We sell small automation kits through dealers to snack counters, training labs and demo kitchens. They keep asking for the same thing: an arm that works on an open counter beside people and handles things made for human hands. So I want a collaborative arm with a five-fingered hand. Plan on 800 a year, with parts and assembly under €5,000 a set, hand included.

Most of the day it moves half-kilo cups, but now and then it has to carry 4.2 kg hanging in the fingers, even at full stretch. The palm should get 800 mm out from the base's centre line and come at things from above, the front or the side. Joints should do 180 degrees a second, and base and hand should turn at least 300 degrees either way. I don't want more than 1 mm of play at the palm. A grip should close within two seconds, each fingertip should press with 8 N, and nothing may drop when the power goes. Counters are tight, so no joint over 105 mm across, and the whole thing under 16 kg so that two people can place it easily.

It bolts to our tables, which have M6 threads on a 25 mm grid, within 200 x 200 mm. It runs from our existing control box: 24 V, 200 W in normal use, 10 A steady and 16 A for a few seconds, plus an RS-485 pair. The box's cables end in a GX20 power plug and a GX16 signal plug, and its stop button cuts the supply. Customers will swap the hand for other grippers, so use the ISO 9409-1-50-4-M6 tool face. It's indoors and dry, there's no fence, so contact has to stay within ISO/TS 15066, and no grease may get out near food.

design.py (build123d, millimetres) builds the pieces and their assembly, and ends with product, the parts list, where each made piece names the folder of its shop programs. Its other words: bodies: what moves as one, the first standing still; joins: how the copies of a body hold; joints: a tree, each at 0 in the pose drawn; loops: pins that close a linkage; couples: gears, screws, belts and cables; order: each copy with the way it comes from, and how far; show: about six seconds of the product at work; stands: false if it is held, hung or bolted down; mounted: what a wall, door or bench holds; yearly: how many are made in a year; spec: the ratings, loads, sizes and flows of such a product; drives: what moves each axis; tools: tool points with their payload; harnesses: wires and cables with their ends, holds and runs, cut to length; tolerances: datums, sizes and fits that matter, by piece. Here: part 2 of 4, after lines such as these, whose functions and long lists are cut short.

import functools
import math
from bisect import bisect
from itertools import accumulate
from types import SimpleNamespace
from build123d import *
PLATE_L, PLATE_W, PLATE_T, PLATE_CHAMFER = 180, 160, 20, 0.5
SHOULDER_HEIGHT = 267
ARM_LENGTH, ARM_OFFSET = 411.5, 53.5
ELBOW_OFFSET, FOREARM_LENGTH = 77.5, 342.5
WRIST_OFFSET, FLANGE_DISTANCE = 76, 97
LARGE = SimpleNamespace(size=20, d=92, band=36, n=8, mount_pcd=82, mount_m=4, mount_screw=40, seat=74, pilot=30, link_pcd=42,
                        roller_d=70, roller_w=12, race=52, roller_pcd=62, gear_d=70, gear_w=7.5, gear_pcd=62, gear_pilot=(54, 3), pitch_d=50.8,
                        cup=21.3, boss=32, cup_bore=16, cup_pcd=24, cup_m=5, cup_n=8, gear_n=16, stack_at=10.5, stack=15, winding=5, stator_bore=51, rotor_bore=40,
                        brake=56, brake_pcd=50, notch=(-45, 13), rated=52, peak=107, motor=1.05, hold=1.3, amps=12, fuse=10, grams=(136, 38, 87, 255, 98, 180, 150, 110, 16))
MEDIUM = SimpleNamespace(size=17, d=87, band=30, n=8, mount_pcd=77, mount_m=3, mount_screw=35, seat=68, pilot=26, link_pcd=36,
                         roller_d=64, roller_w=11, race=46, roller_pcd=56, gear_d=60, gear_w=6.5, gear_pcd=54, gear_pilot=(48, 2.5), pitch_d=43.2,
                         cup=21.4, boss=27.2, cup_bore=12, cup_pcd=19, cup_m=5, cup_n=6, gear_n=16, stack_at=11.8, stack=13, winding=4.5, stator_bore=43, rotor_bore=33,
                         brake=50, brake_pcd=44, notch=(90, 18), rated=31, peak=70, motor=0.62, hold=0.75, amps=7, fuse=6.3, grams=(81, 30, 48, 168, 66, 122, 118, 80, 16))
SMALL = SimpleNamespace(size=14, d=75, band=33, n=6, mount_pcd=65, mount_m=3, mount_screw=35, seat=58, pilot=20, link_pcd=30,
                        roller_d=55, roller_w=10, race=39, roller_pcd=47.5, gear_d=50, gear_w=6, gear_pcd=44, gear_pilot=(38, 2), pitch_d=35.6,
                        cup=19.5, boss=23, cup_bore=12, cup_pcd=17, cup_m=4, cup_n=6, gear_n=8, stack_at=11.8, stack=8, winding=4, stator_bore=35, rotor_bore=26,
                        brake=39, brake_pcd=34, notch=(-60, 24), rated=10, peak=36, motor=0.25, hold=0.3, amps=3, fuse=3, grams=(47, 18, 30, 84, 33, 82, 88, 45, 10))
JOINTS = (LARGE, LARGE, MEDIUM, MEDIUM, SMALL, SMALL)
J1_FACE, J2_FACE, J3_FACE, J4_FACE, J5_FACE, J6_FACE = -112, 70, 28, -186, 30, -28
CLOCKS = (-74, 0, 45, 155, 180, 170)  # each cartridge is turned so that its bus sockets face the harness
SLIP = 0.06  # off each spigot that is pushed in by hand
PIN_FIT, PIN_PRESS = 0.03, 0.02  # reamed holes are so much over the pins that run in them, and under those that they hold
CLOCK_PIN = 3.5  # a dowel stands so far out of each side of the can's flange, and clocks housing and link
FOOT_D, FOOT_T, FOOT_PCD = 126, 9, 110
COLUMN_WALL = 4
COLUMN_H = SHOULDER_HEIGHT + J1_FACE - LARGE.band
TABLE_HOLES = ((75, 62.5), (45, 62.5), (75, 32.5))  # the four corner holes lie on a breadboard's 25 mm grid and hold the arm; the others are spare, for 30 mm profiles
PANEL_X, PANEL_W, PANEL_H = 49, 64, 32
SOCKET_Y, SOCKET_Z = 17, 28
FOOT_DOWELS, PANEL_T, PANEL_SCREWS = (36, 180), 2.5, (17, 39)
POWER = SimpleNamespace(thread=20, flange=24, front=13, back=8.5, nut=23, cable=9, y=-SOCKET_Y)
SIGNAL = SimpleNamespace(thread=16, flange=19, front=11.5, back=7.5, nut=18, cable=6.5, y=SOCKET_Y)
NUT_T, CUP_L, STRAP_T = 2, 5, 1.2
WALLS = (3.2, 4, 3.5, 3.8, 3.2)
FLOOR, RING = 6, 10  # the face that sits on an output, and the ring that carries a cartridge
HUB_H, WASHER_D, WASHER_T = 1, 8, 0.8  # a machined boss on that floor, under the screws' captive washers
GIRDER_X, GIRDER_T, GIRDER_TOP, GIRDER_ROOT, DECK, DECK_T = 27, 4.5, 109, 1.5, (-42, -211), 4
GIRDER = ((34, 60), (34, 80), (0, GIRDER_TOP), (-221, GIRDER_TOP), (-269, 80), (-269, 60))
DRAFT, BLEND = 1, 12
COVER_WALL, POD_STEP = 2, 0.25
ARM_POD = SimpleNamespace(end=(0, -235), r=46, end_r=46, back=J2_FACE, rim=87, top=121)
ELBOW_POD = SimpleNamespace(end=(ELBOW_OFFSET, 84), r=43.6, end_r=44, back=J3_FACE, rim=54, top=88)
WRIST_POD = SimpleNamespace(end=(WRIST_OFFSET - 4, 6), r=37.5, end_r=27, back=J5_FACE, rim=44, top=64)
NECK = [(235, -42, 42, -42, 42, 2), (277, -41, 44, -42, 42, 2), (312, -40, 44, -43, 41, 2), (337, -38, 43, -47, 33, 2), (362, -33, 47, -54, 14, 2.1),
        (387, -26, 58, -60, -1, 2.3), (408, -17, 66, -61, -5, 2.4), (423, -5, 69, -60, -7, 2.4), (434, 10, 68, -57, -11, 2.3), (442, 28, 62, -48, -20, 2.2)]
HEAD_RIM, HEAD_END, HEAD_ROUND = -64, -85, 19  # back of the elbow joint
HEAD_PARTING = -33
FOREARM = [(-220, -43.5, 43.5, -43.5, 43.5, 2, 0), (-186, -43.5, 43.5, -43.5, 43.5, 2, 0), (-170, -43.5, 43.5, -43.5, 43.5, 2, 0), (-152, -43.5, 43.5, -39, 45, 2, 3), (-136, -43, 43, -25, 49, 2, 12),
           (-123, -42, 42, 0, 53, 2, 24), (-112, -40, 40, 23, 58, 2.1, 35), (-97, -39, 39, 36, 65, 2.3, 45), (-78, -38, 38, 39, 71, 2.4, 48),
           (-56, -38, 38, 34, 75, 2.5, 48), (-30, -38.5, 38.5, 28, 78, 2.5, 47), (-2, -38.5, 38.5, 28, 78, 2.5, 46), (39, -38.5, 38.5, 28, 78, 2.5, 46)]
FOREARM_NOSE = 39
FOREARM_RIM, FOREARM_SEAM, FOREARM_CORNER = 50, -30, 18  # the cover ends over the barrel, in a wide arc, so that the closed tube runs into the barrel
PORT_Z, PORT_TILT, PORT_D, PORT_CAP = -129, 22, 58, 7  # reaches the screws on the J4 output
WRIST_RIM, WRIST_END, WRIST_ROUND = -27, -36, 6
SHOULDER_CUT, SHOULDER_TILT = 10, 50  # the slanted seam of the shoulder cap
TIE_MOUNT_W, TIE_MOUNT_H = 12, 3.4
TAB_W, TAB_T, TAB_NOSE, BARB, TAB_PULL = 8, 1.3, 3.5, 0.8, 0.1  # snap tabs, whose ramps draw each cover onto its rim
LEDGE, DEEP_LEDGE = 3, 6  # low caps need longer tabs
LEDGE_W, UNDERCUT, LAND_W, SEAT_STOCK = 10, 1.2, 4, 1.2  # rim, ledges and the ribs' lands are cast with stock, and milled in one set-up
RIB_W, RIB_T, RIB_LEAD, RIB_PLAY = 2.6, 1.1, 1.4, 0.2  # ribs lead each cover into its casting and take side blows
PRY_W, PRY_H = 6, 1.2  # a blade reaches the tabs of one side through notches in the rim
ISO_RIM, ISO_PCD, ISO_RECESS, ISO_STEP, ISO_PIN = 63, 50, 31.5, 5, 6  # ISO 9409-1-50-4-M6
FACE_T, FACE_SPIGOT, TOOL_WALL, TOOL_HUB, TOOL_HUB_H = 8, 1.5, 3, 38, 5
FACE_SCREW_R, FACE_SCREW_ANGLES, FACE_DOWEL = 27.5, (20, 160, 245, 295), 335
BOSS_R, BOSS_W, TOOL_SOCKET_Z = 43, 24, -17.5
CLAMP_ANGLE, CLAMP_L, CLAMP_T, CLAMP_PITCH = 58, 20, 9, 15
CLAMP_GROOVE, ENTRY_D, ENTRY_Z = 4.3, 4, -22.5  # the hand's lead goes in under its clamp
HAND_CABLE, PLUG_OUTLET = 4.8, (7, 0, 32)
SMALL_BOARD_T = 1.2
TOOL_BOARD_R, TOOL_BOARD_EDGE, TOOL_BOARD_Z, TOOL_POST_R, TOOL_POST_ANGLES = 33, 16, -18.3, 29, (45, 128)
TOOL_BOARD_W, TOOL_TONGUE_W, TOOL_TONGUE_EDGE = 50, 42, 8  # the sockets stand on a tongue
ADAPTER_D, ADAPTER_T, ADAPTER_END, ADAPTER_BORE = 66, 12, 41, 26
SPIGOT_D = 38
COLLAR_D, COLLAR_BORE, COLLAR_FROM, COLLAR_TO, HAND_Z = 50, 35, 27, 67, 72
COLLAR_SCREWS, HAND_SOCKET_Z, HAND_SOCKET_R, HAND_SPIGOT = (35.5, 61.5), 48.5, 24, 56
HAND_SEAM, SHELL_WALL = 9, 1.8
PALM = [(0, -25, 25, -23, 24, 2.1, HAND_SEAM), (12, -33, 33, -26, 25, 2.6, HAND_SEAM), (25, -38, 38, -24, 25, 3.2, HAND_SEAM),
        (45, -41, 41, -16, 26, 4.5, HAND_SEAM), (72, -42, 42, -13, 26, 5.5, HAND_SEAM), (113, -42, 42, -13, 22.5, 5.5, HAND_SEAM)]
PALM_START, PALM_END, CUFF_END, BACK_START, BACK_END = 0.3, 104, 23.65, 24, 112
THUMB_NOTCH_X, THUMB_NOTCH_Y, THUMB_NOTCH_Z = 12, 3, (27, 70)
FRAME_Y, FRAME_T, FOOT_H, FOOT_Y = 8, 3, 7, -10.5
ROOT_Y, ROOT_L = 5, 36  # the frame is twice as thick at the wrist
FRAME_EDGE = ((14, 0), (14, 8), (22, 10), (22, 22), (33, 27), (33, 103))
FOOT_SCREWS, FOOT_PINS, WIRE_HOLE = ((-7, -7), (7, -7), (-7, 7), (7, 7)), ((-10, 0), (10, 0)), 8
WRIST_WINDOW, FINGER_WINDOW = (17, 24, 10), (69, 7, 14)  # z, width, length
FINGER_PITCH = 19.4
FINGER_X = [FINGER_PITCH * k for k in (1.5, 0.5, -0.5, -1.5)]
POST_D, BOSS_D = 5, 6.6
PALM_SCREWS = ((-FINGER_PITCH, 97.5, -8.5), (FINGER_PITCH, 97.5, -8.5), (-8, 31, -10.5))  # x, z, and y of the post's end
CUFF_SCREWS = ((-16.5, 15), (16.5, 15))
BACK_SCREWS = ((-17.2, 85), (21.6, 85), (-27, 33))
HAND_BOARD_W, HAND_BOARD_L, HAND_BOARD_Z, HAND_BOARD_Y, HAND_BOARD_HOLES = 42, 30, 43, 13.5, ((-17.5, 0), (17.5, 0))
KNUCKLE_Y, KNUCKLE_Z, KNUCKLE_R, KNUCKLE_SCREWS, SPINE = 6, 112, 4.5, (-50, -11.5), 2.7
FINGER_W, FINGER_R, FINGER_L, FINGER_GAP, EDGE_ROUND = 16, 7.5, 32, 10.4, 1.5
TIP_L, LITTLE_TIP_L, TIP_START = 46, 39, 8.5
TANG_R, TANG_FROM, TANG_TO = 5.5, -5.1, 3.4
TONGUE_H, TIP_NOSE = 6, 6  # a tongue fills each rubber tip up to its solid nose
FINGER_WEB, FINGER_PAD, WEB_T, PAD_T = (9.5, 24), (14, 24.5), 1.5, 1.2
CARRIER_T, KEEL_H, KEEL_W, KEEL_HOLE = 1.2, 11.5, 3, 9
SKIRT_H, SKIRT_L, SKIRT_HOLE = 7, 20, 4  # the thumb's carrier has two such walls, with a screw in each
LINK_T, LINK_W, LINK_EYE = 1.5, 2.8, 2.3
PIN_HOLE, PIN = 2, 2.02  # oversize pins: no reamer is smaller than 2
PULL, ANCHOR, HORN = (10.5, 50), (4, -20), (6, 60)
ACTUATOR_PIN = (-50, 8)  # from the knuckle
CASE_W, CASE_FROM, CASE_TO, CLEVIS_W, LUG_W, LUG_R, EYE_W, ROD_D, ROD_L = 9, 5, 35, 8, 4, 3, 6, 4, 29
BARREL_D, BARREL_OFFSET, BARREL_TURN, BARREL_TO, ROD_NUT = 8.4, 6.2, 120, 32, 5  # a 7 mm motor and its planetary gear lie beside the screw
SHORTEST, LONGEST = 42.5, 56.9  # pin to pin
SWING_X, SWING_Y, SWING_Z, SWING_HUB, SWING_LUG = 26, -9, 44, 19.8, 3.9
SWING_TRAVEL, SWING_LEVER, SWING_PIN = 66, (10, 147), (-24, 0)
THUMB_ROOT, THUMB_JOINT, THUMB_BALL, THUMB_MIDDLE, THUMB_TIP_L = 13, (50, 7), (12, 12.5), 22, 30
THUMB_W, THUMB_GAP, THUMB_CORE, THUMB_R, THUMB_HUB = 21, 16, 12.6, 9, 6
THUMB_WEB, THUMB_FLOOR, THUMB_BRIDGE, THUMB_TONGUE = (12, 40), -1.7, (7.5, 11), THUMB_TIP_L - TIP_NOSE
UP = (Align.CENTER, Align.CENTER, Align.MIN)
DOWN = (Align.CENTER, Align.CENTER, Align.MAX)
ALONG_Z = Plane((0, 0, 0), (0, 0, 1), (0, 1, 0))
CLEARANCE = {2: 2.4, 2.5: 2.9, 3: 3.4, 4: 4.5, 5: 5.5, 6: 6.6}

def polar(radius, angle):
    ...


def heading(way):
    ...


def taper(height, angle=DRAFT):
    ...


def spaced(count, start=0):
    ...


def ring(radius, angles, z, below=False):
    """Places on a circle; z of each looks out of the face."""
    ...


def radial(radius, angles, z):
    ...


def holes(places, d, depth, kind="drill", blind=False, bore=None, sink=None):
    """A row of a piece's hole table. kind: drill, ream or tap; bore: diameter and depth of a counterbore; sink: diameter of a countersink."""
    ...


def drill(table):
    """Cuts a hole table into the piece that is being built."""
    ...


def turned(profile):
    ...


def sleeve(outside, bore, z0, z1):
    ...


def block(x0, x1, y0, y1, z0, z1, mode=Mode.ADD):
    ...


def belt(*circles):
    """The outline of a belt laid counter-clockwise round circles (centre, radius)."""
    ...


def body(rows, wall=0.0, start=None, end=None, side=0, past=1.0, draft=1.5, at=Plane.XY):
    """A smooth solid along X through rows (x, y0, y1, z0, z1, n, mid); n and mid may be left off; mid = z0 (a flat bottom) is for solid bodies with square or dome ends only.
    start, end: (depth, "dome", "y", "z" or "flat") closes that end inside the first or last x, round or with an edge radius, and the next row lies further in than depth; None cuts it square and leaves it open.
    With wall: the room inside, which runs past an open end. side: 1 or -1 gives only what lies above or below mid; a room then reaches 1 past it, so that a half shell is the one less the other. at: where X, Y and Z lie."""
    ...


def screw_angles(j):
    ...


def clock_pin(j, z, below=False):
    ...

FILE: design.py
# ================================================================ links: each has one body, from which its casting and its covers are cut
def seam(at, clips, ribs, pry, reach=None, radius=None, ledge=LEDGE):
    """Where a cover parts from its casting: z looks out of the opening. On one side, clips are the catches' faces (x, y),
    and ribs the places (x, y, way out) where the casting's lands locate the cover; pry is the side that has the notches.
    The cover ends at y = reach, or at a radius, if the casting goes on beyond it."""
    return SimpleNamespace(at=at, clips=clips, ribs=ribs, pry=pry, reach=reach, radius=radius, ledge=ledge)


def pod_seam(pod, clips, ribs, pry):
    return seam(Pos(0, 0, pod.rim) * Rot(0, 0, heading(Vector(pod.end)) - 90), clips, ribs, pry)


def on_wall(radius, angle, y=0):
    spot = polar(radius, angle)
    return spot.X, spot.Y + y, angle


# the next joint's axis in each link's frame, and the output face of its cartridge
NEXT = (Pos(0, 0, PLATE_T + SHOULDER_HEIGHT), Rot(-90, 0, 0), Pos(ARM_OFFSET, -ARM_LENGTH, 0), Pos(ELBOW_OFFSET, FOREARM_LENGTH, 0) * Rot(-90, 0, 0),
        Rot(90, 0, 0), Pos(WRIST_OFFSET, FLANGE_DISTANCE, 0) * Rot(-90, 0, 0))
FACES = (J1_FACE, J2_FACE, J3_FACE, J4_FACE, J5_FACE, J6_FACE)
SEATS = [axis * Pos(0, 0, face) * Rot(0, 0, clock) for axis, face, clock in zip(NEXT, FACES, CLOCKS)]
MOUNTS = [seat * Pos(0, 0, -j.band) for seat, j in zip(SEATS, JOINTS)]

SHOULDER_SEAM = seam(Rot(SHOULDER_TILT, 0, 0) * Pos(0, 0, SHOULDER_CUT), [(39.6, -8)], [(38.8, 9, 35), (20.6, -45, -48)], 1, ledge=DEEP_LEDGE)
ARM_SEAM = pod_seam(ARM_POD, [(40, 8), (40, 118), (40, 227)],
                    [on_wall(40.7, -70), on_wall(40.7, 0, 26), on_wall(40.7, 0, 100), on_wall(40.7, 0, 136), on_wall(40.7, 0, 209), on_wall(40.7, 70, 235)], -1)
HEAD_SEAM = seam(NEXT[2] * Pos(0, 0, HEAD_RIM) * Rot(180, 0, 45), [(37.5, 0)], [on_wall(38.4, 45), on_wall(38.4, -45)], 1, ledge=LEDGE + 1)
ELBOW_SEAM = pod_seam(ELBOW_POD, [(38, 8), (38, 106)], [on_wall(38.6, -45), on_wall(38.8, 0, 57), on_wall(39, 45, 114.3)], 1)
FOREARM_COVER = seam(Pos(0, FOREARM_RIM, 0) * Rot(-90, 0, 0), [(32, -3)], [(21.5, -25.6, -49), (33.4, 9.5, 0)], -1, reach=-FOREARM_SEAM)
PORT_SEAM = seam(Pos(0, 0, PORT_Z) * Rot(PORT_TILT, 0, 0), [(23, 0)], [on_wall(24, 50), on_wall(24, -50)], -1, radius=PORT_D / 2 + 0.4, ledge=DEEP_LEDGE)
WRIST_SEAM = pod_seam(WRIST_POD, [(30.5, 4), (24.5, 44)], [on_wall(33, -45), on_wall(22.5, 45, 72.3)], -1)
WRIST_CAP_SEAM = seam(Pos(WRIST_OFFSET, WRIST_RIM, 0) * Rot(90, 0, 0), [(32.5, 0)], [on_wall(33.3, 45), on_wall(33.3, -45)], -1, radius=SMALL.d / 2 + 0.3, ledge=DEEP_LEDGE)

# where the harness is tied down in each link: on a pad of the wall, or on the floor
TIE_MOUNTS = (Rot(0, 0, 30) * Plane((0, -41.5, -50), (-1, 0, 0), (0, 1, 0)).location, Pos(0, -35, J2_FACE + FLOOR) * Rot(0, 0, -90), Pos(32, 35, J3_FACE + FLOOR) * Rot(0, 0, 47),
              Pos(0, 70.3, -54) * Rot(81.5, 0, 90), Pos(31, 0, J5_FACE + FLOOR), Rot(0, 0, 205) * Pos(26, 0, J6_FACE + TOOL_WALL) * Rot(0, 0, -90))


def beyond(edge, stock=0, gap=0):
    """The cover's side of a seam. stock: on the rim as it is cast; gap: at the cover's end."""
    with BuildPart() as space:
        if edge.reach:
            end = edge.reach - stock - gap
            with BuildSketch(Plane.YZ) as side:
                Polygon((-200, 0), (end, 0), (end + taper(80, 3), 80), (-200, 80), align=None)
                fillet(side.vertices().sort_by_distance((end, 0))[0], FOREARM_CORNER - stock)
            extrude(amount=70, both=True)
        else:
            Cylinder(edge.radius or 300, 80, align=UP)
    return edge.at * Pos(0, 0, stock) * space.part


def clip_places(edge):
    return [edge.at * Pos(side * x, y, 0) * Rot(0, 0, 90 - 90 * side) for x, y in edge.clips for side in (1, -1)]


def rib_places(edge):
    return [edge.at * Pos(side * x, y, 0) * Rot(0, 0, 90 + side * (angle - 90)) for x, y, angle in edge.ribs for side in (1, -1)]


def ledges(edge, stock=0):
    """Inside the rim: undercut ledges, behind which the cover's tabs catch, and lands for its ribs."""
    low = -edge.ledge - SEAT_STOCK
    with BuildPart() as ledge:
        block(-stock, 14, -LEDGE_W / 2, LEDGE_W / 2, low, stock)
        if not stock:
            block(0, UNDERCUT, -LEDGE_W, LEDGE_W, low, -edge.ledge, Mode.SUBTRACT)
    with BuildPart() as land:
        block(-stock, 8, -LAND_W / 2, LAND_W / 2, -LEDGE, stock)
    return [place * ledge.part for place in clip_places(edge)] + [place * land.part for place in rib_places(edge)]


def catch(edge):
    """From the barb's crest up to the rim: a ramp of 30 degrees lets go when the cover is prised off."""
    root = TAB_PULL - edge.ledge
    return [(BARB, root - taper(BARB + 0.1, 30)), (-0.1, root), (-0.1, 0)]


def tabs(edge):
    back, length, top = -0.1 - TAB_T, edge.ledge + TAB_NOSE, 40
    with BuildPart() as tab:
        with BuildSketch(Plane.XZ):
            Polygon((back + taper(length), -length), (-0.4, -length), (BARB, catch(edge)[0][1] - 0.4), *catch(edge), (BARB, 0),
                    (BARB + taper(top, 0.6), top), (back - taper(top, 0.6), top), (back, 0), align=None)
        extrude(amount=TAB_W, both=True)
        with BuildSketch(Plane.YZ):
            tip, root = TAB_W / 2 - taper(length, 0.7), TAB_W / 2 + taper(top, 0.7)
            Polygon((-tip, -length), (tip, -length), (root, top), (-root, top), align=None)
        extrude(amount=TAB_W, both=True, mode=Mode.INTERSECT)
    return [place * tab.part for place in clip_places(edge)]


def ribs(edge):
    length, top, face = edge.ledge + TAB_NOSE, 40, -RIB_PLAY
    with BuildPart() as rib:
        with BuildSketch(Plane.XZ):
            Polygon((face - RIB_W, -length), (face - RIB_LEAD, -length), (face - taper(length - RIB_W, 0.6), RIB_W - length), (face, 0), (10, 0), (10, top),
                    (face - RIB_W - taper(top + length), top), align=None)
        extrude(amount=RIB_W, both=True)
        with BuildSketch(Plane.YZ):
            root = RIB_T / 2 + taper(top + length, 0.6)
            Polygon((-RIB_T / 2, -length), (RIB_T / 2, -length), (root, top), (-root, top), align=None)
        extrude(amount=20, both=True, mode=Mode.INTERSECT)
    return [place * rib.part for place in rib_places(edge)]


def pry_notches(edge):
    with BuildPart() as notch:
        with BuildSketch(Plane.YZ):
            Trapezoid(PRY_W, 2 * PRY_H, 80)
        extrude(amount=10)
    return [place * notch.part for place in clip_places(edge)[edge.pry < 0::2]]


def cover(skin, edge):
    with BuildPart() as shell:
        add(skin(0))
        add(beyond(edge, gap=RIB_PLAY), mode=Mode.INTERSECT)
        add(skin(COVER_WALL), mode=Mode.SUBTRACT)
        add(pry_notches(edge), mode=Mode.SUBTRACT)
        add([tab & skin(COVER_WALL / 2) for tab in tabs(edge) + ribs(edge)])
    return shell.part


def hub_d(k):
    return JOINTS[k].link_pcd + WASHER_D + 0.4


def hub_height(k):
    return FLOOR + HUB_H if k < len(WALLS) else TOOL_HUB_H


def output_holes(k):
    """Screws and dowel by which a link sits on the output of joint k."""
    j, z = JOINTS[k], FACES[k]
    return [holes(ring(j.link_pcd / 2, screw_angles(j), z, True), CLEARANCE[4], hub_height(k)), holes(ring(j.link_pcd / 2, [360 / j.n], z, True), 3 + PIN_FIT, hub_height(k), "ream")]


def mount_holes(k):
    """Threads and dowel by which a link carries the cartridge of joint k."""
    j = JOINTS[k]
    return [holes([MOUNTS[k] * place for place in ring(j.mount_pcd / 2, screw_angles(j), 0)], j.mount_m, RING, "tap"),
            holes([MOUNTS[k] * place for place in clock_pin(j, 0)], 3 + PIN_FIT, CLOCK_PIN + 0.5, "ream", blind=True)]


def led_in(d, depth):
    """A bore along -z with its lead-in."""
    return turned([(0, 0), (d / 2 + 0.5, 0), (d / 2, -0.5), (d / 2, -depth), (0, -depth)])


def mount_ring(k, stock=0):
    bore, r = JOINTS[k].seat / 2 - stock, JOINTS[k].d / 2
    return MOUNTS[k] * turned([(bore, -RING), (r - 1, -RING), (r - 1, -4.5), (r + 4.5, -3), (r + 4.5, 60), (bore, 60)])


def band_room(k, stock=0):
    """The link keeps clear of the band."""
    return MOUNTS[k] * sleeve(JOINTS[k].d + 1.6, 0, stock, 60)


def girder():
    """Carries the upper arm's side bending and twist from the shoulder's output to the bridge."""
    with BuildPart() as box:
        with BuildSketch(Plane.YZ.offset(GIRDER_X), Plane.YZ.offset(-GIRDER_X - GIRDER_T)):
            Polygon(*GIRDER, align=None)
        extrude(amount=GIRDER_T)
        block(-GIRDER_X, GIRDER_X, *DECK, GIRDER_TOP - DECK_T, GIRDER_TOP)
        fillet(box.edges().filter_by(Axis.Y).filter_by_position(Axis.Z, GIRDER_TOP - DECK_T - 0.1, GIRDER_TOP - 1), 3)
        with BuildSketch(Plane.XZ.offset(-GIRDER[0][0])):
            with Locations(*((side * (GIRDER_X + GIRDER_T / 2), ARM_POD.back + FLOOR + GIRDER_ROOT - 0.1) for side in (1, -1))):
                Rectangle(GIRDER_T + 2 * GIRDER_ROOT - 0.4, FLOOR / 2, align=(Align.CENTER, Align.MAX))
                with GridLocations(GIRDER_T + 2 * GIRDER_ROOT - 0.2, 0, 2, 1):
                    Circle(GIRDER_ROOT, mode=Mode.SUBTRACT)
        extrude(amount=GIRDER[0][0] - DECK[1] - 21)  # as far as the floor goes
        add(bridged_pod(ARM_POD, COVER_WALL + 1), mode=Mode.INTERSECT)
    return box.part


def link_room(k, skin, edges, stock=0):
    """The hollow of the link between joint k and the next."""
    with BuildPart() as room:
        add(skin(WALLS[k]))
        add(mount_ring(k + 1, stock), mode=Mode.SUBTRACT)
        add([ledge for edge in edges for ledge in ledges(edge, SEAT_STOCK * bool(stock))], mode=Mode.SUBTRACT)
        add(sleeve(hub_d(k), 0, FACES[k], FACES[k] + hub_height(k) + 0.4 * stock), mode=Mode.SUBTRACT)
        if TIE_MOUNTS[k].position.Z > FACES[k] + FLOOR:
            with Locations(TIE_MOUNTS[k]):
                Box(TIE_MOUNT_W + 2, TIE_MOUNT_W + 2, 4, align=DOWN, mode=Mode.SUBTRACT)
    return room.solids().sort_by(SortBy.VOLUME)[-1]


def link(k, skin, edges, cuts=(), webs=()):
    with BuildPart() as casting:
        add(skin(0))
        add([beyond(edge) for edge in edges if edge is not PORT_SEAM], mode=Mode.SUBTRACT)
        add(link_room(k, skin, edges), mode=Mode.SUBTRACT)
        for cut in cuts:
            add(cut, mode=Mode.SUBTRACT)
        for web in webs:
            add(web)
        add(MOUNTS[k + 1] * led_in(JOINTS[k + 1].seat, RING), mode=Mode.SUBTRACT)
        add(Pos(0, 0, FACES[k]) * Rot(180, 0, 0) * led_in(JOINTS[k].pilot, hub_height(k)), mode=Mode.SUBTRACT)
        drill(output_holes(k) + mount_holes(k + 1))
    return casting.part


def gusset(r, radius):
    """Blends a bridge of radius r into the back of its pod."""
    with BuildPart() as blend:
        with BuildSketch(Plane.XZ):
            Polygon((0, 1), (r + 0.8 * radius, 1), (r + 0.8 * radius, -0.8 * radius), (0, -0.8 * radius), align=None)
            with Locations((r + radius - 0.4, 0.4 - radius)):
                Circle(radius, mode=Mode.SUBTRACT)
        revolve(axis=Axis.Z)
        block(0, 2 * r, 1 - r, r - 1, -radius, 2, Mode.INTERSECT)
    return blend.part


def pod_body(pod, inset):
    floor = pod.back + FLOOR * bool(inset)
    inward = inset + taper(floor - pod.back)
    with BuildPart() as body_:
        with BuildSketch(Plane.XY.offset(floor)):
            add(belt(((0, 0), pod.r - inward), (pod.end, pod.end_r - inward)))
        extrude(amount=pod.top - inset - floor, taper=DRAFT)
        fillet(body_.edges().group_by(Axis.Z)[-1], pod.top - pod.rim - 1 - inset)
    return body_.part


def bridged_pod(pod, inset):
    """The pod, and the bridge that leads from its far end to the arm's middle plane."""
    floor, ball, way = pod.back + FLOOR * bool(inset), pod is not WRIST_POD, heading(Vector(pod.end))
    neck, waist = pod.end_r - inset - POD_STEP - taper(floor - pod.back), pod.end_r - inset - POD_STEP + taper(pod.back)
    with BuildPart() as body_:
        add(pod_body(pod, inset))
        with BuildSketch(Plane(pod.end, polar(1, way + 180), polar(1, way + 90))):
            with BuildLine():
                Polyline((waist, 0), (neck, floor), (0, floor), (0, -waist * ball), close=not ball)
                if ball:
                    CenterArc((0, 0), waist, -90, 90)
            make_face()
        revolve(axis=Axis(pod.end, (0, 0, 1)))
        if ball:
            add(Pos(*pod.end, floor) * Rot(0, 0, way + 180) * gusset(neck, BLEND + inset))
    return body_.part


arm_pod, elbow_pod, wrist_pod = (functools.partial(pod_body, pod) for pod in (ARM_POD, ELBOW_POD, WRIST_POD))


@functools.cache
def shoulder_body(inset):
    r = LARGE.d / 2 - inset
    with BuildPart() as knee:
        with BuildSketch():
            Circle(r)
        extrude(amount=J1_FACE + FLOOR * bool(inset))
        with BuildSketch(Plane.XZ):
            Circle(r)
        extrude(amount=LARGE.band - J2_FACE)
        with BuildSketch():
            Circle(r)
            split(bisect_by=Plane.XZ)
        revolve(axis=-Axis.X, revolution_arc=90)
    return knee.part


def driver_way():
    """Lets a straight driver down to the screws on the J1 output."""
    with BuildPart() as room:
        with BuildSketch():
            Circle((LARGE.link_pcd + WASHER_D + 1) / 2)
            split(bisect_by=Plane.XZ.offset(RING + 0.2 - MOUNTS[1].position.Y))
        extrude(amount=LARGE.d / 2 + 1)
    return room.part


def make_shoulder():
    return link(0, shoulder_body, [SHOULDER_SEAM], [band_room(1), driver_way()])


def make_shoulder_cap():
    return cover(shoulder_body, SHOULDER_SEAM)


def head_body(inset):
    r, front = MEDIUM.d / 2 - inset, J3_FACE - MEDIUM.band
    belly = r + taper(front - HEAD_PARTING)
    with BuildPart() as drum:
        with BuildSketch(Plane((ARM_OFFSET, -ARM_LENGTH, 0), (1, 0, 0), (0, -1, 0))) as head:
            Polygon((0, front), (0, HEAD_END + inset), (belly - taper(HEAD_PARTING - HEAD_END - inset), HEAD_END + inset), (belly, HEAD_PARTING), (r, front), align=None)
            fillet(head.vertices().group_by(Axis.Y)[0].sort_by(Axis.X)[-1], HEAD_ROUND - inset)
        revolve(axis=Axis((ARM_OFFSET, -ARM_LENGTH, 0), (0, 0, 1)))
    return drum.part


@functools.cache
def upper_arm_body(inset):
    with BuildPart() as arm:
        add(body(NECK, inset, past=0, draft=0, at=Plane((0, 0, 0), (0, -1, 0), (0, 0, 1))))
        add(head_body(inset))
        fillet(arm.edges(Select.NEW), BLEND)
        add(bridged_pod(ARM_POD, inset))
        if not inset:
            fillet(arm.edges(Select.NEW).sort_by(Axis.Z)[-1], BLEND / 2)
    return arm.part


def make_upper_arm():
    return link(1, upper_arm_body, [ARM_SEAM, HEAD_SEAM], [band_room(2)], [girder()])


def make_arm_cover():
    return cover(arm_pod, ARM_SEAM)


def make_head_cap():
    return cover(head_body, HEAD_SEAM)


@functools.cache
def elbow_body(inset):
    with BuildPart() as elbow:
        add(bridged_pod(ELBOW_POD, inset))
        with BuildSketch(Plane(ELBOW_POD.end, (0, 0, -1), (0, 1, 0))):
            Circle(MEDIUM.d / 2 - inset)
        extrude(amount=MOUNTS[3].position.Y - ELBOW_POD.end[1])
    return elbow.part


def make_elbow():
    return link(2, elbow_body, [ELBOW_SEAM], [band_room(3)])


def make_elbow_cover():
    return cover(elbow_pod, ELBOW_SEAM)


@functools.cache
def forearm_loft(inset):
    return body(FOREARM, inset, end=(FOREARM_NOSE, "dome"), past=0, draft=0, at=ALONG_Z)


def port_mouth(stock=0):
    r = PORT_SEAM.radius
    return PORT_SEAM.at * turned([(0, stock), (r, stock), (r, 2), (r + 2, 14), (0, 14)])


@functools.cache
def forearm_body(inset):
    with BuildPart() as arm:
        add(forearm_loft(inset))
        split(bisect_by=Plane.XY.offset(J4_FACE + FLOOR * bool(inset)))
        with Locations(MOUNTS[4]):
            Cylinder(SMALL.d / 2 - inset, FOREARM[-1][6] - MOUNTS[4].position.Y, align=DOWN)
        fillet(arm.edges(Select.NEW), BLEND)
        with Locations(PORT_SEAM.at * Pos(0, 0, inset)):
            Cylinder(PORT_D / 2 - inset, 24, align=DOWN)
        add(PORT_SEAM.at * sleeve(PORT_D + 11, PORT_D - 2 * inset - 0.4, -4, 20) if inset else port_mouth(), mode=Mode.SUBTRACT)
    return arm.part


def make_forearm():
    return link(3, forearm_body, [FOREARM_COVER, PORT_SEAM])


def make_forearm_cover():
    return cover(forearm_loft, FOREARM_COVER)


def port_cap_body(inset):
    depth = DEEP_LEDGE + TAB_NOSE + 1
    with BuildPart() as cap:
        with BuildSketch(Plane(PORT_SEAM.at).offset(-depth)):
            Circle(PORT_D / 2 + taper(depth) - inset)
        extrude(amount=depth + PORT_CAP - inset, taper=DRAFT)
        fillet(cap.edges().filter_by(GeomType.CIRCLE).sort_by(Axis.Z)[-1], 4 - inset)
    return cap.part


def make_port_cap():
    return cover(port_cap_body, PORT_SEAM)


def wrist_barrel(inset):
    r, end = SMALL.d / 2 - inset, WRIST_END + inset
    with BuildPart() as barrel:
        with BuildSketch(Plane((WRIST_OFFSET, 0, 0), (0, 0, -1), (1, 0, 0))) as side:
            Polygon((0, end), (r - taper(WRIST_RIM - end), end), (r, WRIST_RIM), (r, MOUNTS[5].position.Y), (0, MOUNTS[5].position.Y), align=None)
            fillet(side.vertices().group_by(Axis.Y)[0].sort_by(Axis.X)[-1], WRIST_ROUND - inset)
        revolve(axis=Axis((WRIST_OFFSET, 0, 0), (0, 1, 0)))
    return barrel.part


@functools.cache
def wrist_body(inset):
    with BuildPart() as wrist:
        add(bridged_pod(WRIST_POD, inset))
        add(wrist_barrel(inset))
    return wrist.part


def make_wrist():
    return link(4, wrist_body, [WRIST_SEAM, WRIST_CAP_SEAM])


def make_wrist_cover():
    return cover(wrist_pod, WRIST_SEAM)


def make_wrist_cap():
    return cover(wrist_barrel, WRIST_CAP_SEAM)


# ================================================================ base
def mounting_plate_holes():
    table = [Pos(u * x, v * y, PLATE_T) for x, y in TABLE_HOLES for u in (1, -1) for v in (1, -1)]
    return [holes(table, CLEARANCE[6], PLATE_T, bore=(11, 10)), holes(ring(FOOT_PCD / 2, spaced(5), PLATE_T), 5, 12, "tap", blind=True),
            holes(ring(FOOT_PCD / 2, FOOT_DOWELS, PLATE_T), 6 - PIN_PRESS, 8, "ream", blind=True)]


def make_mounting_plate():
    with BuildPart() as plate:
        with BuildSketch():
            RectangleRounded(PLATE_L, PLATE_W, 2)
        extrude(amount=PLATE_T)
        chamfer(plate.edges().filter_by(Plane.XY), PLATE_CHAMFER)
        drill(mounting_plate_holes())
        mouths = plate.faces().sort_by(Axis.Z)[-1].edges().filter_by(GeomType.CIRCLE).group_by(SortBy.RADIUS)[-1]
        chamfer(mouths, PLATE_CHAMFER)
    return plate.part


def column_profile():
    r, seat = LARGE.d / 2, LARGE.seat / 2
    return [(seat, COLUMN_H, 0.5), (r, COLUMN_H, 0.3), (r, FOOT_T), (FOOT_D / 2, FOOT_T, 1), (FOOT_D / 2, 0, 0.5), (r - COLUMN_WALL, 0, 0.5),
            (r - COLUMN_WALL, COLUMN_H - 20), (seat, COLUMN_H - 15)]


def column_holes():
    return [holes(ring(LARGE.mount_pcd / 2, [a + CLOCKS[0] for a in screw_angles(LARGE)], COLUMN_H), LARGE.mount_m, RING + 0.5, "tap", blind=True),
            holes(ring(FOOT_PCD / 2, spaced(5), FOOT_T), CLEARANCE[5], FOOT_T, bore=(9.5, 5)), holes(ring(FOOT_PCD / 2, FOOT_DOWELS, 0, True), 6 + PIN_FIT, 4.5, "ream", blind=True),
            holes([place for z in PANEL_SCREWS for place in radial(LARGE.d / 2, [0], z)], 3, COLUMN_WALL + 0.2, "tap"),
            holes([Rot(0, 0, CLOCKS[0]) * place for place in clock_pin(LARGE, COLUMN_H)], 3 + PIN_FIT, CLOCK_PIN + 0.5, "ream", blind=True)]


def socket_rooms(extra):
    """Sketch of the room round each socket's flange."""
    with BuildSketch(Plane.YZ) as rooms:
        for socket in (POWER, SIGNAL):
            with Locations((socket.y, SOCKET_Z)):
                Circle((socket.flange + extra) / 2)
    return rooms.sketch


def make_column():
    with BuildPart() as column:
        add(turned(column_profile()))
        drill(column_holes())
        extrude(socket_rooms(1), PANEL_X, mode=Mode.SUBTRACT)
    return column.part


def socket_panel_holes():
    return [holes([place for z in PANEL_SCREWS for place in radial(PANEL_X, [0], z)], CLEARANCE[3], 3.2, sink=7)]


def make_socket_panel():
    with BuildPart() as panel:
        with BuildSketch(Plane.YZ.offset(PANEL_X)):
            with Locations((0, SOCKET_Z)):
                RectangleRounded(PANEL_W, PANEL_H, 6)
            for socket in (POWER, SIGNAL):
                with Locations((socket.y, SOCKET_Z)):
                    Circle(socket.thread / 2 + 0.1, mode=Mode.SUBTRACT)
        extrude(amount=-14)
        Cylinder(LARGE.d / 2, COLUMN_H, align=UP, mode=Mode.SUBTRACT)
        extrude(socket_rooms(1), PANEL_X - PANEL_T, mode=Mode.SUBTRACT)
        drill(socket_panel_holes())
    return panel.part


def make_round_socket(s):
    """z = 0 is the seat of the flange; the plug comes from +z."""
    r = s.thread / 2
    with BuildPart() as socket:
        add(turned([(0, 1), (r - 1.5, 1), (r - 1.5, s.front), (r, s.front, 0.4), (r, 0), (s.flange / 2, 0), (s.flange / 2, -2.5), (r, -2.5), (r, -s.back), (0, -s.back)]))
        with BuildSketch(Plane.XY.offset(-s.back)):
            with PolarLocations(r / 2, 4, 45):
                Circle(r / 10)
        extrude(amount=-CUP_L)
    return socket.part


def make_socket_nut(s):
    with BuildPart() as nut:
        with BuildSketch():
            RegularPolygon(s.nut / 2, 6, major_radius=False)
            Circle(s.thread / 2, mode=Mode.SUBTRACT)
        extrude(amount=NUT_T)
    return nut.part


def plug_length(s):
    return 2.6 * s.thread

def make_round_plug(s):
    r, ring_, start, end = s.thread / 2, s.thread / 2 + 2, PANEL_T + NUT_T + STRAP_T, plug_length(s)
    with BuildPart() as plug:
        add(turned([(0, 1.2), (r - 1.65, 1.2), (r - 1.65, s.front), (r, s.front), (r, start), (ring_, start, 0.5), (ring_, start + 13, 0.5), (r + 0.5, start + 13), (r + 0.5, end - 22),
                    (s.cable / 2 + 2.5, end - 9), (s.cable / 2 + 2.5, end, 0.5), (0, end)]))
        with Locations((0, 0, start + 6.5)), PolarLocations(ring_, 24):
            Box(0.7, 1, 9, mode=Mode.SUBTRACT)
        with Locations((0, 0, end - 4)):
            Box(s.thread + 1, 5, 5)  # cable clamp
        heads = [Pos(side * (r - 1.2), -2.5, end - 4) for side in (1, -1)] + [Pos(0, -r + 0.3, start + 15)]  # the screws of clamp and shell
        with Locations(*(head * Rot(90, 0, 0) for head in heads)):
            add(turned([(0, 0), (1.6, 0), (1.6, 1.5, 0.4), (0, 1.5)]))
            block(-1.6, 1.6, -0.25, 0.25, 1, 1.5, Mode.SUBTRACT)
    return plug.part


def make_dust_cap():
    """Hangs by its strap from the power socket: x points down, z along the socket."""
    r, drop, aside = POWER.thread / 2, SOCKET_Z - 12, -19
    with BuildPart() as cap:
        with BuildSketch():
            Circle(r + 3)
            SlotCenterPoint((drop / 2, aside / 2), (drop, aside), 5)
            Circle(r, mode=Mode.SUBTRACT)
        extrude(amount=STRAP_T)
        with Locations((drop, aside, 18)):
            Cylinder(1.5, 18, align=DOWN)
            add(turned([(0, 0), (r + 1.5, 0, 1), (r + 1.5, 15, 0.4), (r - 0.3, 15), (r - 0.3, 2), (0, 2)]))
    return cap.part


# ================================================================ tool flange, adapter and collar
def tool_body_holes():
    top, middle = -FACE_T - FACE_SPIGOT, J6_FACE + CLAMP_L / 2
    return output_holes(5) + [holes(ring(FACE_SCREW_R, FACE_SCREW_ANGLES, top), 3, 8, "tap", blind=True), holes(ring(TOOL_POST_R, TOOL_POST_ANGLES, TOOL_BOARD_Z), 2, 6, "tap", blind=True),
                              holes(ring(FACE_SCREW_R, [FACE_DOWEL], top), 3 - PIN_PRESS, 5, "ream", blind=True),
                              holes(radial(BOSS_R, [270], TOOL_SOCKET_Z), 12, 10, "tap"), holes(clamp_screws(BOSS_R, middle), 3, 6, "tap", blind=True),
                              holes(radial(BOSS_R, [CLAMP_ANGLE], ENTRY_Z), ENTRY_D, 9, sink=ENTRY_D + 2)]


def clamp_screws(radius, z):
    return [radial(radius, [CLAMP_ANGLE], z)[0] * Pos(0, side * CLAMP_PITCH / 2, 0) for side in (1, -1)]


def make_tool_body():
    r, room, top = SMALL.d / 2, SMALL.d / 2 - TOOL_WALL, -FACE_T - FACE_SPIGOT
    with BuildPart() as housing:
        with BuildSketch(Plane.XY.offset(J6_FACE)) as outline:
            Circle(r)
            with Locations(*ring(BOSS_R / 2, (270, CLAMP_ANGLE), 0)):
                Rectangle(BOSS_R, BOSS_W)
            fillet([v for v in outline.vertices() if abs(v.Y) > 1], 2.5)
        extrude(amount=-J6_FACE - FACE_T - 0.1)
        with Locations((0, 0, -FACE_T - 0.1)):
            add(led_in(2 * room, FACE_SPIGOT - 0.1), mode=Mode.SUBTRACT)
        tall = FACE_SCREW_R, (*FACE_SCREW_ANGLES, FACE_DOWEL)
        for z, lugs in ((TOOL_BOARD_Z, [tall]), (J6_FACE + TOOL_WALL, [tall, (TOOL_POST_R, TOOL_POST_ANGLES)])):
            with BuildSketch(Plane.XY.offset(z)) as pocket:
                Circle(room)
                for radius, angles in lugs:
                    with Locations(*ring(radius + 5, angles, 0)):
                        SlotCenterToCenter(10, 7, mode=Mode.SUBTRACT)
                fillet([v for v in pocket.vertices() if math.hypot(v.X, v.Y) > room - 0.01 and abs(v.Y) > 1], 2.1)
            extrude(amount=top - z, mode=Mode.SUBTRACT)
        with Locations((0, 0, J6_FACE)):
            Cylinder(TOOL_HUB / 2, TOOL_HUB_H, align=UP)
        add(Pos(0, 0, J6_FACE) * Rot(180, 0, 0) * led_in(SMALL.pilot, FLOOR), mode=Mode.SUBTRACT)
        drill(tool_body_holes())
    return housing.part


def tool_face_profile():
    r, spigot, end = SMALL.d / 2, (SMALL.d - SLIP) / 2 - TOOL_WALL, -FACE_T - FACE_SPIGOT
    return [(0, -ISO_STEP - 1), (ISO_RECESS / 2, -ISO_STEP - 1), (ISO_RECESS / 2, 0, 0.5), (ISO_RIM / 2, 0, 0.5), (ISO_RIM / 2, -ISO_STEP), (r, -ISO_STEP, 1), (r, -FACE_T, 0.2),
            (spigot, -FACE_T), (spigot, end, 0.3), (0, end)]


def tool_face_holes():
    """ISO 9409-1-50-4-M6."""
    t = FACE_T + FACE_SPIGOT
    return [holes(ring(ISO_PCD / 2, spaced(4, 45), 0), 6, t, "tap"), holes(ring(ISO_PCD / 2, [90], 0), ISO_PIN, 6, "ream", blind=True),
            holes(ring(FACE_SCREW_R, FACE_SCREW_ANGLES, 0), CLEARANCE[3], t, bore=(6, 3.5)), holes(ring(FACE_SCREW_R, [FACE_DOWEL], -t, True), 3 + PIN_FIT, 3.5, "ream", blind=True)]


def make_tool_face():
    with BuildPart() as face:
        add(turned(tool_face_profile()))
        drill(tool_face_holes())
    return face.part


def make_tool_socket():
    with BuildPart() as socket:
        add(turned([(0, 4), (4.5, 4), (4.5, 13), (6, 13, 0.5), (6, -8, 0.5), (0, -8)]))
        with BuildSketch():
            RegularPolygon(7.5, 6, major_radius=False)
        extrude(amount=3)
    return socket.part


def make_tool_board():
    with BuildPart() as board:
        with BuildSketch() as outline:
            Circle(TOOL_BOARD_R)
            with Locations((0, TOOL_BOARD_EDGE)):
                Rectangle(TOOL_BOARD_W, 40, align=(Align.CENTER, Align.MIN), mode=Mode.INTERSECT)
                Rectangle(TOOL_TONGUE_W, TOOL_BOARD_EDGE - TOOL_TONGUE_EDGE, align=(Align.CENTER, Align.MAX))
            fillet(outline.vertices().group_by(Axis.Y)[1].sort_by(Axis.X)[1:3], 1)
            with Locations(*(polar(TOOL_POST_R, a) for a in TOOL_POST_ANGLES)):
                Circle(1.1, mode=Mode.SUBTRACT)
        extrude(amount=SMALL_BOARD_T)
    return board.part


def cable_clamp_holes():
    return [holes([Pos(0, side * CLAMP_PITCH / 2, CLAMP_T) for side in (1, -1)], CLEARANCE[3], CLAMP_T, bore=(6, 4))]


def make_cable_clamp():
    with BuildPart() as clamp:
        with BuildSketch():
            RectangleRounded(CLAMP_L, BOSS_W, 3)
        extrude(amount=CLAMP_T)
        fillet(clamp.edges().group_by(Axis.Z)[-1], 1)
        block(-CLAMP_L, CLAMP_L, -HAND_CABLE / 2, HAND_CABLE / 2, 0, CLAMP_GROOVE, Mode.SUBTRACT)
        drill(cable_clamp_holes())
    return clamp.part


def adapter_profile():
    neck, pilot, bore = (SPIGOT_D - SLIP) / 2, (ISO_RECESS - SLIP) / 2, ADAPTER_BORE / 2
    return [(bore, ADAPTER_END, 0.3), (neck, ADAPTER_END, 0.5), (neck, ADAPTER_T), (ADAPTER_D / 2, ADAPTER_T, 1), (ADAPTER_D / 2, 0, 0.5), (pilot, 0), (pilot, -4, 0.5), (bore, -4, 0.3)]


def adapter_holes():
    return [holes(ring(ISO_PCD / 2, spaced(4, 45), ADAPTER_T), CLEARANCE[6], ADAPTER_T, bore=(10.5, 6.5)), holes(ring(ISO_PCD / 2, [90], ADAPTER_T), ISO_PIN + PIN_FIT, ADAPTER_T, "ream"),
            holes(radial(SPIGOT_D / 2, spaced(4), COLLAR_SCREWS[0]), 3, 6.5, "tap")]


def make_adapter():
    with BuildPart() as adapter:
        add(turned(adapter_profile()))
        drill(adapter_holes())
    return adapter.part


def collar_profile():
    r, seat, bore = COLLAR_D / 2, SPIGOT_D / 2, COLLAR_BORE / 2
    return [(seat, COLLAR_TO, 0.5), (r, COLLAR_TO, 0.5), (r, COLLAR_FROM, 1), (seat, COLLAR_FROM, 0.5), (seat, ADAPTER_END), (bore, ADAPTER_END), (bore, HAND_SPIGOT - 0.5), (seat, HAND_SPIGOT - 0.5)]


def collar_holes():
    return [holes([place for z in COLLAR_SCREWS for place in radial(COLLAR_D / 2, spaced(4), z)], CLEARANCE[3], 6.3, sink=7.4),
            holes(radial(COLLAR_D / 2, [90], HAND_SOCKET_Z), 9, 8.5, "tap", bore=(13, COLLAR_D / 2 - HAND_SOCKET_R))]


def make_collar():
    with BuildPart() as collar:
        add(turned(collar_profile()))
        drill(collar_holes())
    return collar.part


def hand_base_profile():
    r, spigot, hole, room = COLLAR_D / 2, (SPIGOT_D - SLIP) / 2, WIRE_HOLE / 2, ADAPTER_BORE / 2
    return [(hole, HAND_Z, 0.5), (r, HAND_Z, 0.5), (r, COLLAR_TO, 0.5), (spigot, COLLAR_TO), (spigot, HAND_SPIGOT, 0.5), (room, HAND_SPIGOT, 0.5), (room, COLLAR_TO), (hole, COLLAR_TO, 0.5)]


def hand_base_holes():
    return [holes([Pos(x, y, HAND_Z) for x, y in FOOT_SCREWS], CLEARANCE[3], HAND_Z - COLLAR_TO), holes([Pos(x, y, HAND_Z) for x, y in FOOT_PINS], 3 - PIN_PRESS, HAND_Z - COLLAR_TO, "ream"),
            holes(radial(SPIGOT_D / 2, spaced(4), COLLAR_SCREWS[1]), 3, 6.5, "tap")]


def make_hand_base():
    with BuildPart() as base:
        add(turned(hand_base_profile()))
        drill(hand_base_holes())
    return base.part


def make_hand_socket():
    return turned([(0, -7), (3.5, -7), (3.5, 1.5), (5.5, 1.5, 0.4), (5.5, 0), (4.5, 0), (4.5, -12, 0.3), (0, -12)])


def make_hand_plug():
    """An elbow plug: the cable leaves along x."""
    grip = [(r, z + dz) for z in (6, 9, 12) for r, dz in ((4.75, 0), (4.4, 0.4), (4.75, 0.8))]
    with BuildPart() as elbow:
        add(turned([(0, -7), (3.5, -7, 0.3), (3.5, 1.5), (4.75, 1.5, 0.4), *grip, (4.75, PLUG_OUTLET[2] + 5, 1), (0, PLUG_OUTLET[2] + 5)]))
        with Locations(Pos(PLUG_OUTLET) * Rot(0, 90, 0)):
            Cylinder(3.8, PLUG_OUTLET[0], align=DOWN)
    return elbow.part


# ================================================================ hand
def across(x, z, y, way=1):
    """A place on the hand's frame that looks to the back of the hand, or with way = -1 to the palm."""
    return Pos(x, y, z) * Rot(-90 * way, 0, 0)


def flat_at(y):
    """Sketches on this plane are drawn in x and z of the hand, and rise toward the palm."""
    return Plane.XZ.offset(-y)


def pin_holes(points, top, depth, running):
    return holes([Pos(Vector(point)) * Pos(0, 0, top) for point in points], round(PIN + PIN_FIT, 2) if running else PIN_HOLE, depth, "ream")


def knuckle_screws():
    return [across(x + (TANG_FROM + TANG_TO) / 2, KNUCKLE_Z + z, FRAME_Y + FRAME_T) for x in FINGER_X for z in KNUCKLE_SCREWS]


def frame_face(z):
    """Where the frame's palm side lies."""
    return ROOT_Y if z < ROOT_L else FRAME_Y


def palm_frame_holes():
    back, lugs = FRAME_Y + FRAME_T, SWING_HUB + 0.2 + 2 * SWING_LUG
    return [holes(knuckle_screws() + [across(x, z, back) for x, z in BACK_SCREWS if z > ROOT_L], CLEARANCE[2], FRAME_T),
            holes([across(x, z, back) for x, z in BACK_SCREWS + CUFF_SCREWS if z < ROOT_L], CLEARANCE[2], back - ROOT_Y),
            holes([across(x, HAND_BOARD_Z + z, HAND_BOARD_Y) for x, z in HAND_BOARD_HOLES], 2, HAND_BOARD_Y - FRAME_Y, "tap"),
            holes([across(x, z, y, -1) for x, z, y in PALM_SCREWS], 2, 5.5, "tap", blind=True),
            holes([Pos(x, y, 0) * Rot(180, 0, 0) for x, y in FOOT_SCREWS if y < 0], 3, FOOT_H, "tap"), holes([Rot(180, 0, 0)], WIRE_HOLE, FOOT_H),
            holes([Pos(x, y, 0) * Rot(180, 0, 0) for x, y in FOOT_SCREWS if y > 0], 3, FOOT_H + 1, "tap", blind=True),
            holes([Pos(x, y, 0) * Rot(180, 0, 0) for x, y in FOOT_PINS], 3 + PIN_FIT, FOOT_H, "ream"),
            holes([Pos(SWING_X, SWING_Y, SWING_Z - lugs / 2) * Rot(180, 0, 0)], 3 - PIN_PRESS, lugs, "ream"),
            holes([Pos(*SWING_PIN, SWING_Z - LUG_W / 2) * Rot(180, 0, 0)], PIN_HOLE, LUG_W, "ream")]


def make_palm_frame():
    with BuildPart() as frame:
        with BuildSketch(flat_at(FRAME_Y + FRAME_T)) as plate:
            Polygon(*FRAME_EDGE, *((-x, z) for x, z in FRAME_EDGE[::-1]), align=None)
            fillet(plate.vertices().filter_by_position(Axis.Y, FOOT_H + 1, 200), 3)
            with Locations((0, WRIST_WINDOW[0])):
                RectangleRounded(*WRIST_WINDOW[1:], 3.2, mode=Mode.SUBTRACT)
            with Locations(*((x - FINGER_PITCH / 2, FINGER_WINDOW[0]) for x in FINGER_X[:3])):
                RectangleRounded(*FINGER_WINDOW[1:], 3.2, mode=Mode.SUBTRACT)
        extrude(amount=FRAME_Y + FRAME_T - ROOT_Y)
        block(-50, 50, ROOT_Y, FRAME_Y, ROOT_L, PALM_END, Mode.SUBTRACT)
        block(-FRAME_EDGE[0][0], FRAME_EDGE[0][0], FOOT_Y, FRAME_Y, 0, FOOT_H)
        for side in (1, -1):
            inner = SWING_Z + side * (SWING_HUB / 2 + 0.1)
            block(SWING_X - 4, SWING_X + 4, SWING_Y - 4, FRAME_Y, inner, inner + side * SWING_LUG)
        block(SWING_PIN[0] - LUG_R, SWING_PIN[0] + LUG_R, SWING_PIN[1] - LUG_R, FRAME_Y, SWING_Z - LUG_W / 2, SWING_Z + LUG_W / 2)
        for x, z, y in PALM_SCREWS:
            with Locations(across(x, z, y)):
                Cylinder(POST_D / 2, FRAME_Y - y, align=UP)
        with Locations(*(across(x, HAND_BOARD_Z + z, FRAME_Y) for x, z in HAND_BOARD_HOLES)):
            Cylinder(POST_D / 2, HAND_BOARD_Y - FRAME_Y, align=UP)
        drill(palm_frame_holes())
    return frame.part


def make_hand_board():
    with BuildPart() as board:
        with BuildSketch():
            Rectangle(HAND_BOARD_W, HAND_BOARD_L)
            with Locations(*HAND_BOARD_HOLES):
                Circle(1.1, mode=Mode.SUBTRACT)
        extrude(amount=SMALL_BOARD_T)
    return board.part


def between(z0, z1, side):
    """A slice of the hand whose ends lean in from the seam."""
    far, near, lean = HAND_SEAM + 50 * side, HAND_SEAM - 2 * side, taper(50)
    with BuildPart() as space:
        with BuildSketch(Plane.YZ):
            Polygon(*[(near, z0 - taper(2)), (far, z0 + lean), (far, z1 - lean), (near, z1 + taper(2))][::side], align=None)
        extrude(amount=60, both=True)
    return space.part


@functools.cache
def palm_half(side, inset):
    return body(PALM, inset, side=side, at=ALONG_Z)


def back_bosses(screws):
    """Bosses for thread-forming screws, from the frame up to the shell."""
    r, height = 2.4, 20
    boss = turned([(0.98, 0), (r, 0), (r + taper(height), height), (0.98 - taper(height, 0.5), height)])
    return [across(x, z, FRAME_Y + FRAME_T) * boss & palm_half(1, SHELL_WALL / 2) for x, z in screws]


def thumb_notch():
    with BuildPart() as notch:
        with BuildSketch(flat_at(THUMB_NOTCH_Y)):
            with Locations((THUMB_NOTCH_X + 25, sum(THUMB_NOTCH_Z) / 2)):
                RectangleRounded(50, THUMB_NOTCH_Z[1] - THUMB_NOTCH_Z[0], 8)
        extrude(amount=30, taper=-2)
    return notch.part


def palm_bosses():
    r, height = BOSS_D / 2, 12
    boss = turned([(0, 0), (r, 0), (r + taper(height), height), (0, height)])
    return [across(x, z, y, -1) * boss & palm_half(-1, SHELL_WALL / 2) for x, z, y in PALM_SCREWS]


def palm_counterbores():
    hole = turned([(0, 0), (1.2, 0), (1.2, 1.5), (2.1, 1.5), (2.1 + taper(12), 13.5), (0, 13.5)])
    return [across(x, z, y, -1) * hole for x, z, y in PALM_SCREWS]


def make_palm_shell():
    with BuildPart() as shell:
        add(palm_half(-1, 0))
        add(between(PALM_START, PALM_END, -1), mode=Mode.INTERSECT)
        add(palm_half(-1, SHELL_WALL), mode=Mode.SUBTRACT)
        add(thumb_notch(), mode=Mode.SUBTRACT)
        add(palm_bosses())
        add(palm_counterbores(), mode=Mode.SUBTRACT)
    return shell.part


def make_back_shell():
    with BuildPart() as shell:
        add(palm_half(1, 0))
        add(between(BACK_START, BACK_END, 1), mode=Mode.INTERSECT)
        add(back_room(), mode=Mode.SUBTRACT)
        add(back_bosses(BACK_SCREWS))
    return shell.part


def back_room():
    """A lip closes the gap over the knuckles."""
    with BuildPart() as room:
        add(palm_half(1, SHELL_WALL))
        with BuildSketch(Plane.YZ):
            low = KNUCKLE_Y + FINGER_R + 1.2
            Polygon((low, BACK_END - SHELL_WALL), (low + 20, BACK_END - SHELL_WALL - taper(20)), (low + 20, BACK_END + 5), (low, BACK_END + 5), align=None)
        extrude(amount=60, both=True, mode=Mode.SUBTRACT)
        lip = room.faces().filter_by(GeomType.PLANE).sort_by_distance((0, low + SHELL_WALL, BACK_END - SHELL_WALL))[0]
        fillet(lip.edges().filter_by(GeomType.LINE, reverse=True), SHELL_WALL / 2)
    return room.part


def make_cuff():
    with BuildPart() as shell:
        add(palm_half(1, 0))
        add(between(PALM_START, CUFF_END, 1), mode=Mode.INTERSECT)
        add(palm_half(1, SHELL_WALL), mode=Mode.SUBTRACT)
        add(back_bosses(CUFF_SCREWS))
    return shell.part


def actuator_case(turn):
    """The origin is the rear pin; the rod leaves along +x. turn: where the motor's barrel lies, from y toward z."""
    with BuildPart() as case:
        with BuildSketch(Plane.YZ.offset(CASE_FROM)):
            RectangleRounded(CASE_W, CASE_W, 1.5)
        extrude(amount=CASE_TO - CASE_FROM)
        with BuildSketch(Plane.YZ.offset(CASE_FROM)):
            SlotCenterPoint(polar(BARREL_OFFSET / 2, turn), (0, 0), BARREL_D)
        extrude(amount=BARREL_TO - CASE_FROM)
        with BuildSketch(Plane.XY.offset(LUG_W / 2 + 0.05), Plane.XY.offset(-CLEVIS_W / 2)):
            SlotCenterPoint((CASE_FROM / 2, 0), (0, 0), 2 * LUG_R)
            Circle((PIN + PIN_FIT) / 2, mode=Mode.SUBTRACT)
        extrude(amount=(CLEVIS_W - LUG_W) / 2 - 0.05)
        with Locations(Rot(0, 90, 0)):
            rod, back, front = ROD_D / 2 + 0.025, SHORTEST - ROD_L, LONGEST - ROD_L + 3
            add(turned([(0, back), (ROD_NUT / 2 + 0.05, back), (ROD_NUT / 2 + 0.05, front), (rod, front), (rod, CASE_TO), (0, CASE_TO)]), mode=Mode.SUBTRACT)
    return case.part


def make_actuator_case():
    return actuator_case(BARREL_TURN)


def make_thumb_actuator_case():
    return actuator_case(0)


def make_actuator_rod():
    """The origin is the eye."""
    with BuildPart() as rod:
        with Locations(Rot(0, -90, 0)):
            add(turned([(0, 0), (ROD_D / 2, 0), (ROD_D / 2, ROD_L - 3), (ROD_NUT / 2, ROD_L - 3), (ROD_NUT / 2, ROD_L), (0, ROD_L)]))
        Cylinder(LUG_R - 0.2, EYE_W)
        Hole((PIN + PIN_FIT) / 2)
    return rod.part


def knuckle_holes():
    back, middle = KNUCKLE_Y - FRAME_Y, (TANG_FROM + TANG_TO) / 2
    return [pin_holes([(0, 0)], TANG_TO, TANG_TO - TANG_FROM, True), pin_holes([polar(*ANCHOR)], TANG_TO, TANG_TO - TANG_FROM, False), pin_holes([ACTUATOR_PIN], LUG_W / 2, LUG_W, False),
            holes([Pos(KNUCKLE_SCREWS[0], back, middle) * Rot(90, 0, 0)], 2, 4, "tap", blind=True), holes([Pos(KNUCKLE_SCREWS[1], back, middle) * Rot(90, 0, 0)], 2, 5, "tap")]


def make_knuckle():
    """Carries a finger and its actuator."""
    (x, y), back = ACTUATOR_PIN, KNUCKLE_Y - FRAME_Y
    with BuildPart() as knuckle:
        with BuildSketch(Plane.XY.offset(TANG_FROM)):
            add(belt(((0, 0), KNUCKLE_R), (polar(*ANCHOR), LINK_EYE)))
            Polygon((0, back), (0, back + 5), (-14, back + 5), (-14, back + SPINE), (x + LUG_R, back + SPINE), (x + LUG_R, y), (x - LUG_R, y), (x - LUG_R, back), align=None)
            with Locations(ACTUATOR_PIN):
                Circle(LUG_R)
        extrude(amount=TANG_TO - TANG_FROM)
        for side in (1, -1):
            block(x - 5, x + 5, y - LUG_R - 0.5, y + 5, side * LUG_W / 2, side * 10, Mode.SUBTRACT)
        drill(knuckle_holes())
    return knuckle.part


def channel(outline, width, gap, web, floor, corner, table):
    """Two cheeks with rounded edges, joined by a web along the back."""
    with BuildPart() as segment:
        extrude(outline, width / 2, both=True)
        fillet(segment.edges().group_by(Axis.Z)[0] + segment.edges().group_by(Axis.Z)[-1], EDGE_ROUND)
        block(-100, 100, floor, 50, -gap / 2, gap / 2, Mode.SUBTRACT)
        with BuildSketch(flat_at(floor)):
            with Locations((web[0] - 20, 0), (web[1] + 20, 0)):
                RectangleRounded(40, gap, corner)
        extrude(amount=20, mode=Mode.SUBTRACT)
        drill(table)
    return segment.part


# the pads' places on their segments: z = 0 lies on the cheeks
FINGER_PAD_AT = Pos(sum(FINGER_PAD) / 2, FINGER_R) * Rot(-90, 0, 0)
THUMB_PAD_AT = Pos((Vector(THUMB_BALL) + Vector(THUMB_JOINT)) / 2) * Rot(0, 0, heading(Vector(THUMB_JOINT) - Vector(THUMB_BALL))) * Pos(0, THUMB_R) * Rot(-90, 0, 0)
FINGER_PAD_SIZE, THUMB_PAD_SIZE = (FINGER_PAD[1] - FINGER_PAD[0], FINGER_W - 2 * EDGE_ROUND), (THUMB_JOINT[0] - THUMB_BALL[0] - 4, THUMB_W - 2 * EDGE_ROUND)


def skirt_screws(width):
    return [across(0, -SKIRT_HOLE, side * width / 2, side) for side in (1, -1)]


def finger_segment_holes():
    return [pin_holes([(0, 0), (FINGER_L, 0), polar(*PULL), (FINGER_PAD_AT * Pos(0, 0, -KEEL_HOLE)).position], FINGER_W / 2, FINGER_W, False)]


def make_finger_segment():
    with BuildSketch() as outline:
        add(belt(((0, 0), FINGER_R), ((FINGER_L, 0), FINGER_R)))
        add(belt(((0, 0), FINGER_R), (polar(*PULL), LUG_R + 0.2)))
        fillet([v for v in outline.vertices() if abs(v.Y - FINGER_R) < 0.01 and 5 < v.X < FINGER_L / 2], 3.2)
    return channel(outline.sketch, FINGER_W, FINGER_GAP, FINGER_WEB, WEB_T - FINGER_R, 2.05, finger_segment_holes())


def finger_core_holes():
    return [pin_holes([(0, 0)], TANG_TO, TANG_TO - TANG_FROM, True), pin_holes([polar(*HORN)], TANG_TO, TANG_TO - TANG_FROM, False)]


def finger_core(tip_length):
    with BuildPart() as core:
        with BuildSketch(Plane.XY.offset(TANG_FROM)):
            add(belt(((0, 0), TANG_R), (polar(*HORN), LINK_EYE)))
            RectangleRounded(tip_length - TIP_NOSE, TONGUE_H, 1, align=(Align.MIN, Align.CENTER))
        extrude(amount=TANG_TO - TANG_FROM)
        drill(finger_core_holes())
    return core.part


def make_finger_core():
    return finger_core(TIP_L)


def make_little_finger_core():
    return finger_core(LITTLE_TIP_L)


def soft_tip(start, length, width, height, tongue):
    """A rubber sleeve that is pushed onto a tongue, whose sides lie at two z."""
    w, h = width / 2, height / 2
    with BuildPart() as tip:
        add(body([(start, -h, h, -w, w, 3), ((start + length) / 2, 0.5 - h, h - 0.6, 0.3 - w, w - 0.3, 2.8), (length, 1.5 - h, h - 2, 1 - w, w - 1, 2.4)], end=(8, "dome"), draft=0))
        block(start, length - TIP_NOSE, -TONGUE_H / 2, TONGUE_H / 2, *tongue, Mode.SUBTRACT)
    return tip.part


def make_fingertip():
    return soft_tip(TIP_START, TIP_L, FINGER_W, 2 * FINGER_R, (TANG_FROM, TANG_TO))


def make_little_fingertip():
    return soft_tip(TIP_START, LITTLE_TIP_L, FINGER_W, 2 * FINGER_R, (TANG_FROM, TANG_TO))


def make_thumb_tip():
    return soft_tip(THUMB_BRIDGE[1], THUMB_TIP_L, THUMB_W, 2 * THUMB_R - 1, (-THUMB_CORE / 2, THUMB_CORE / 2))
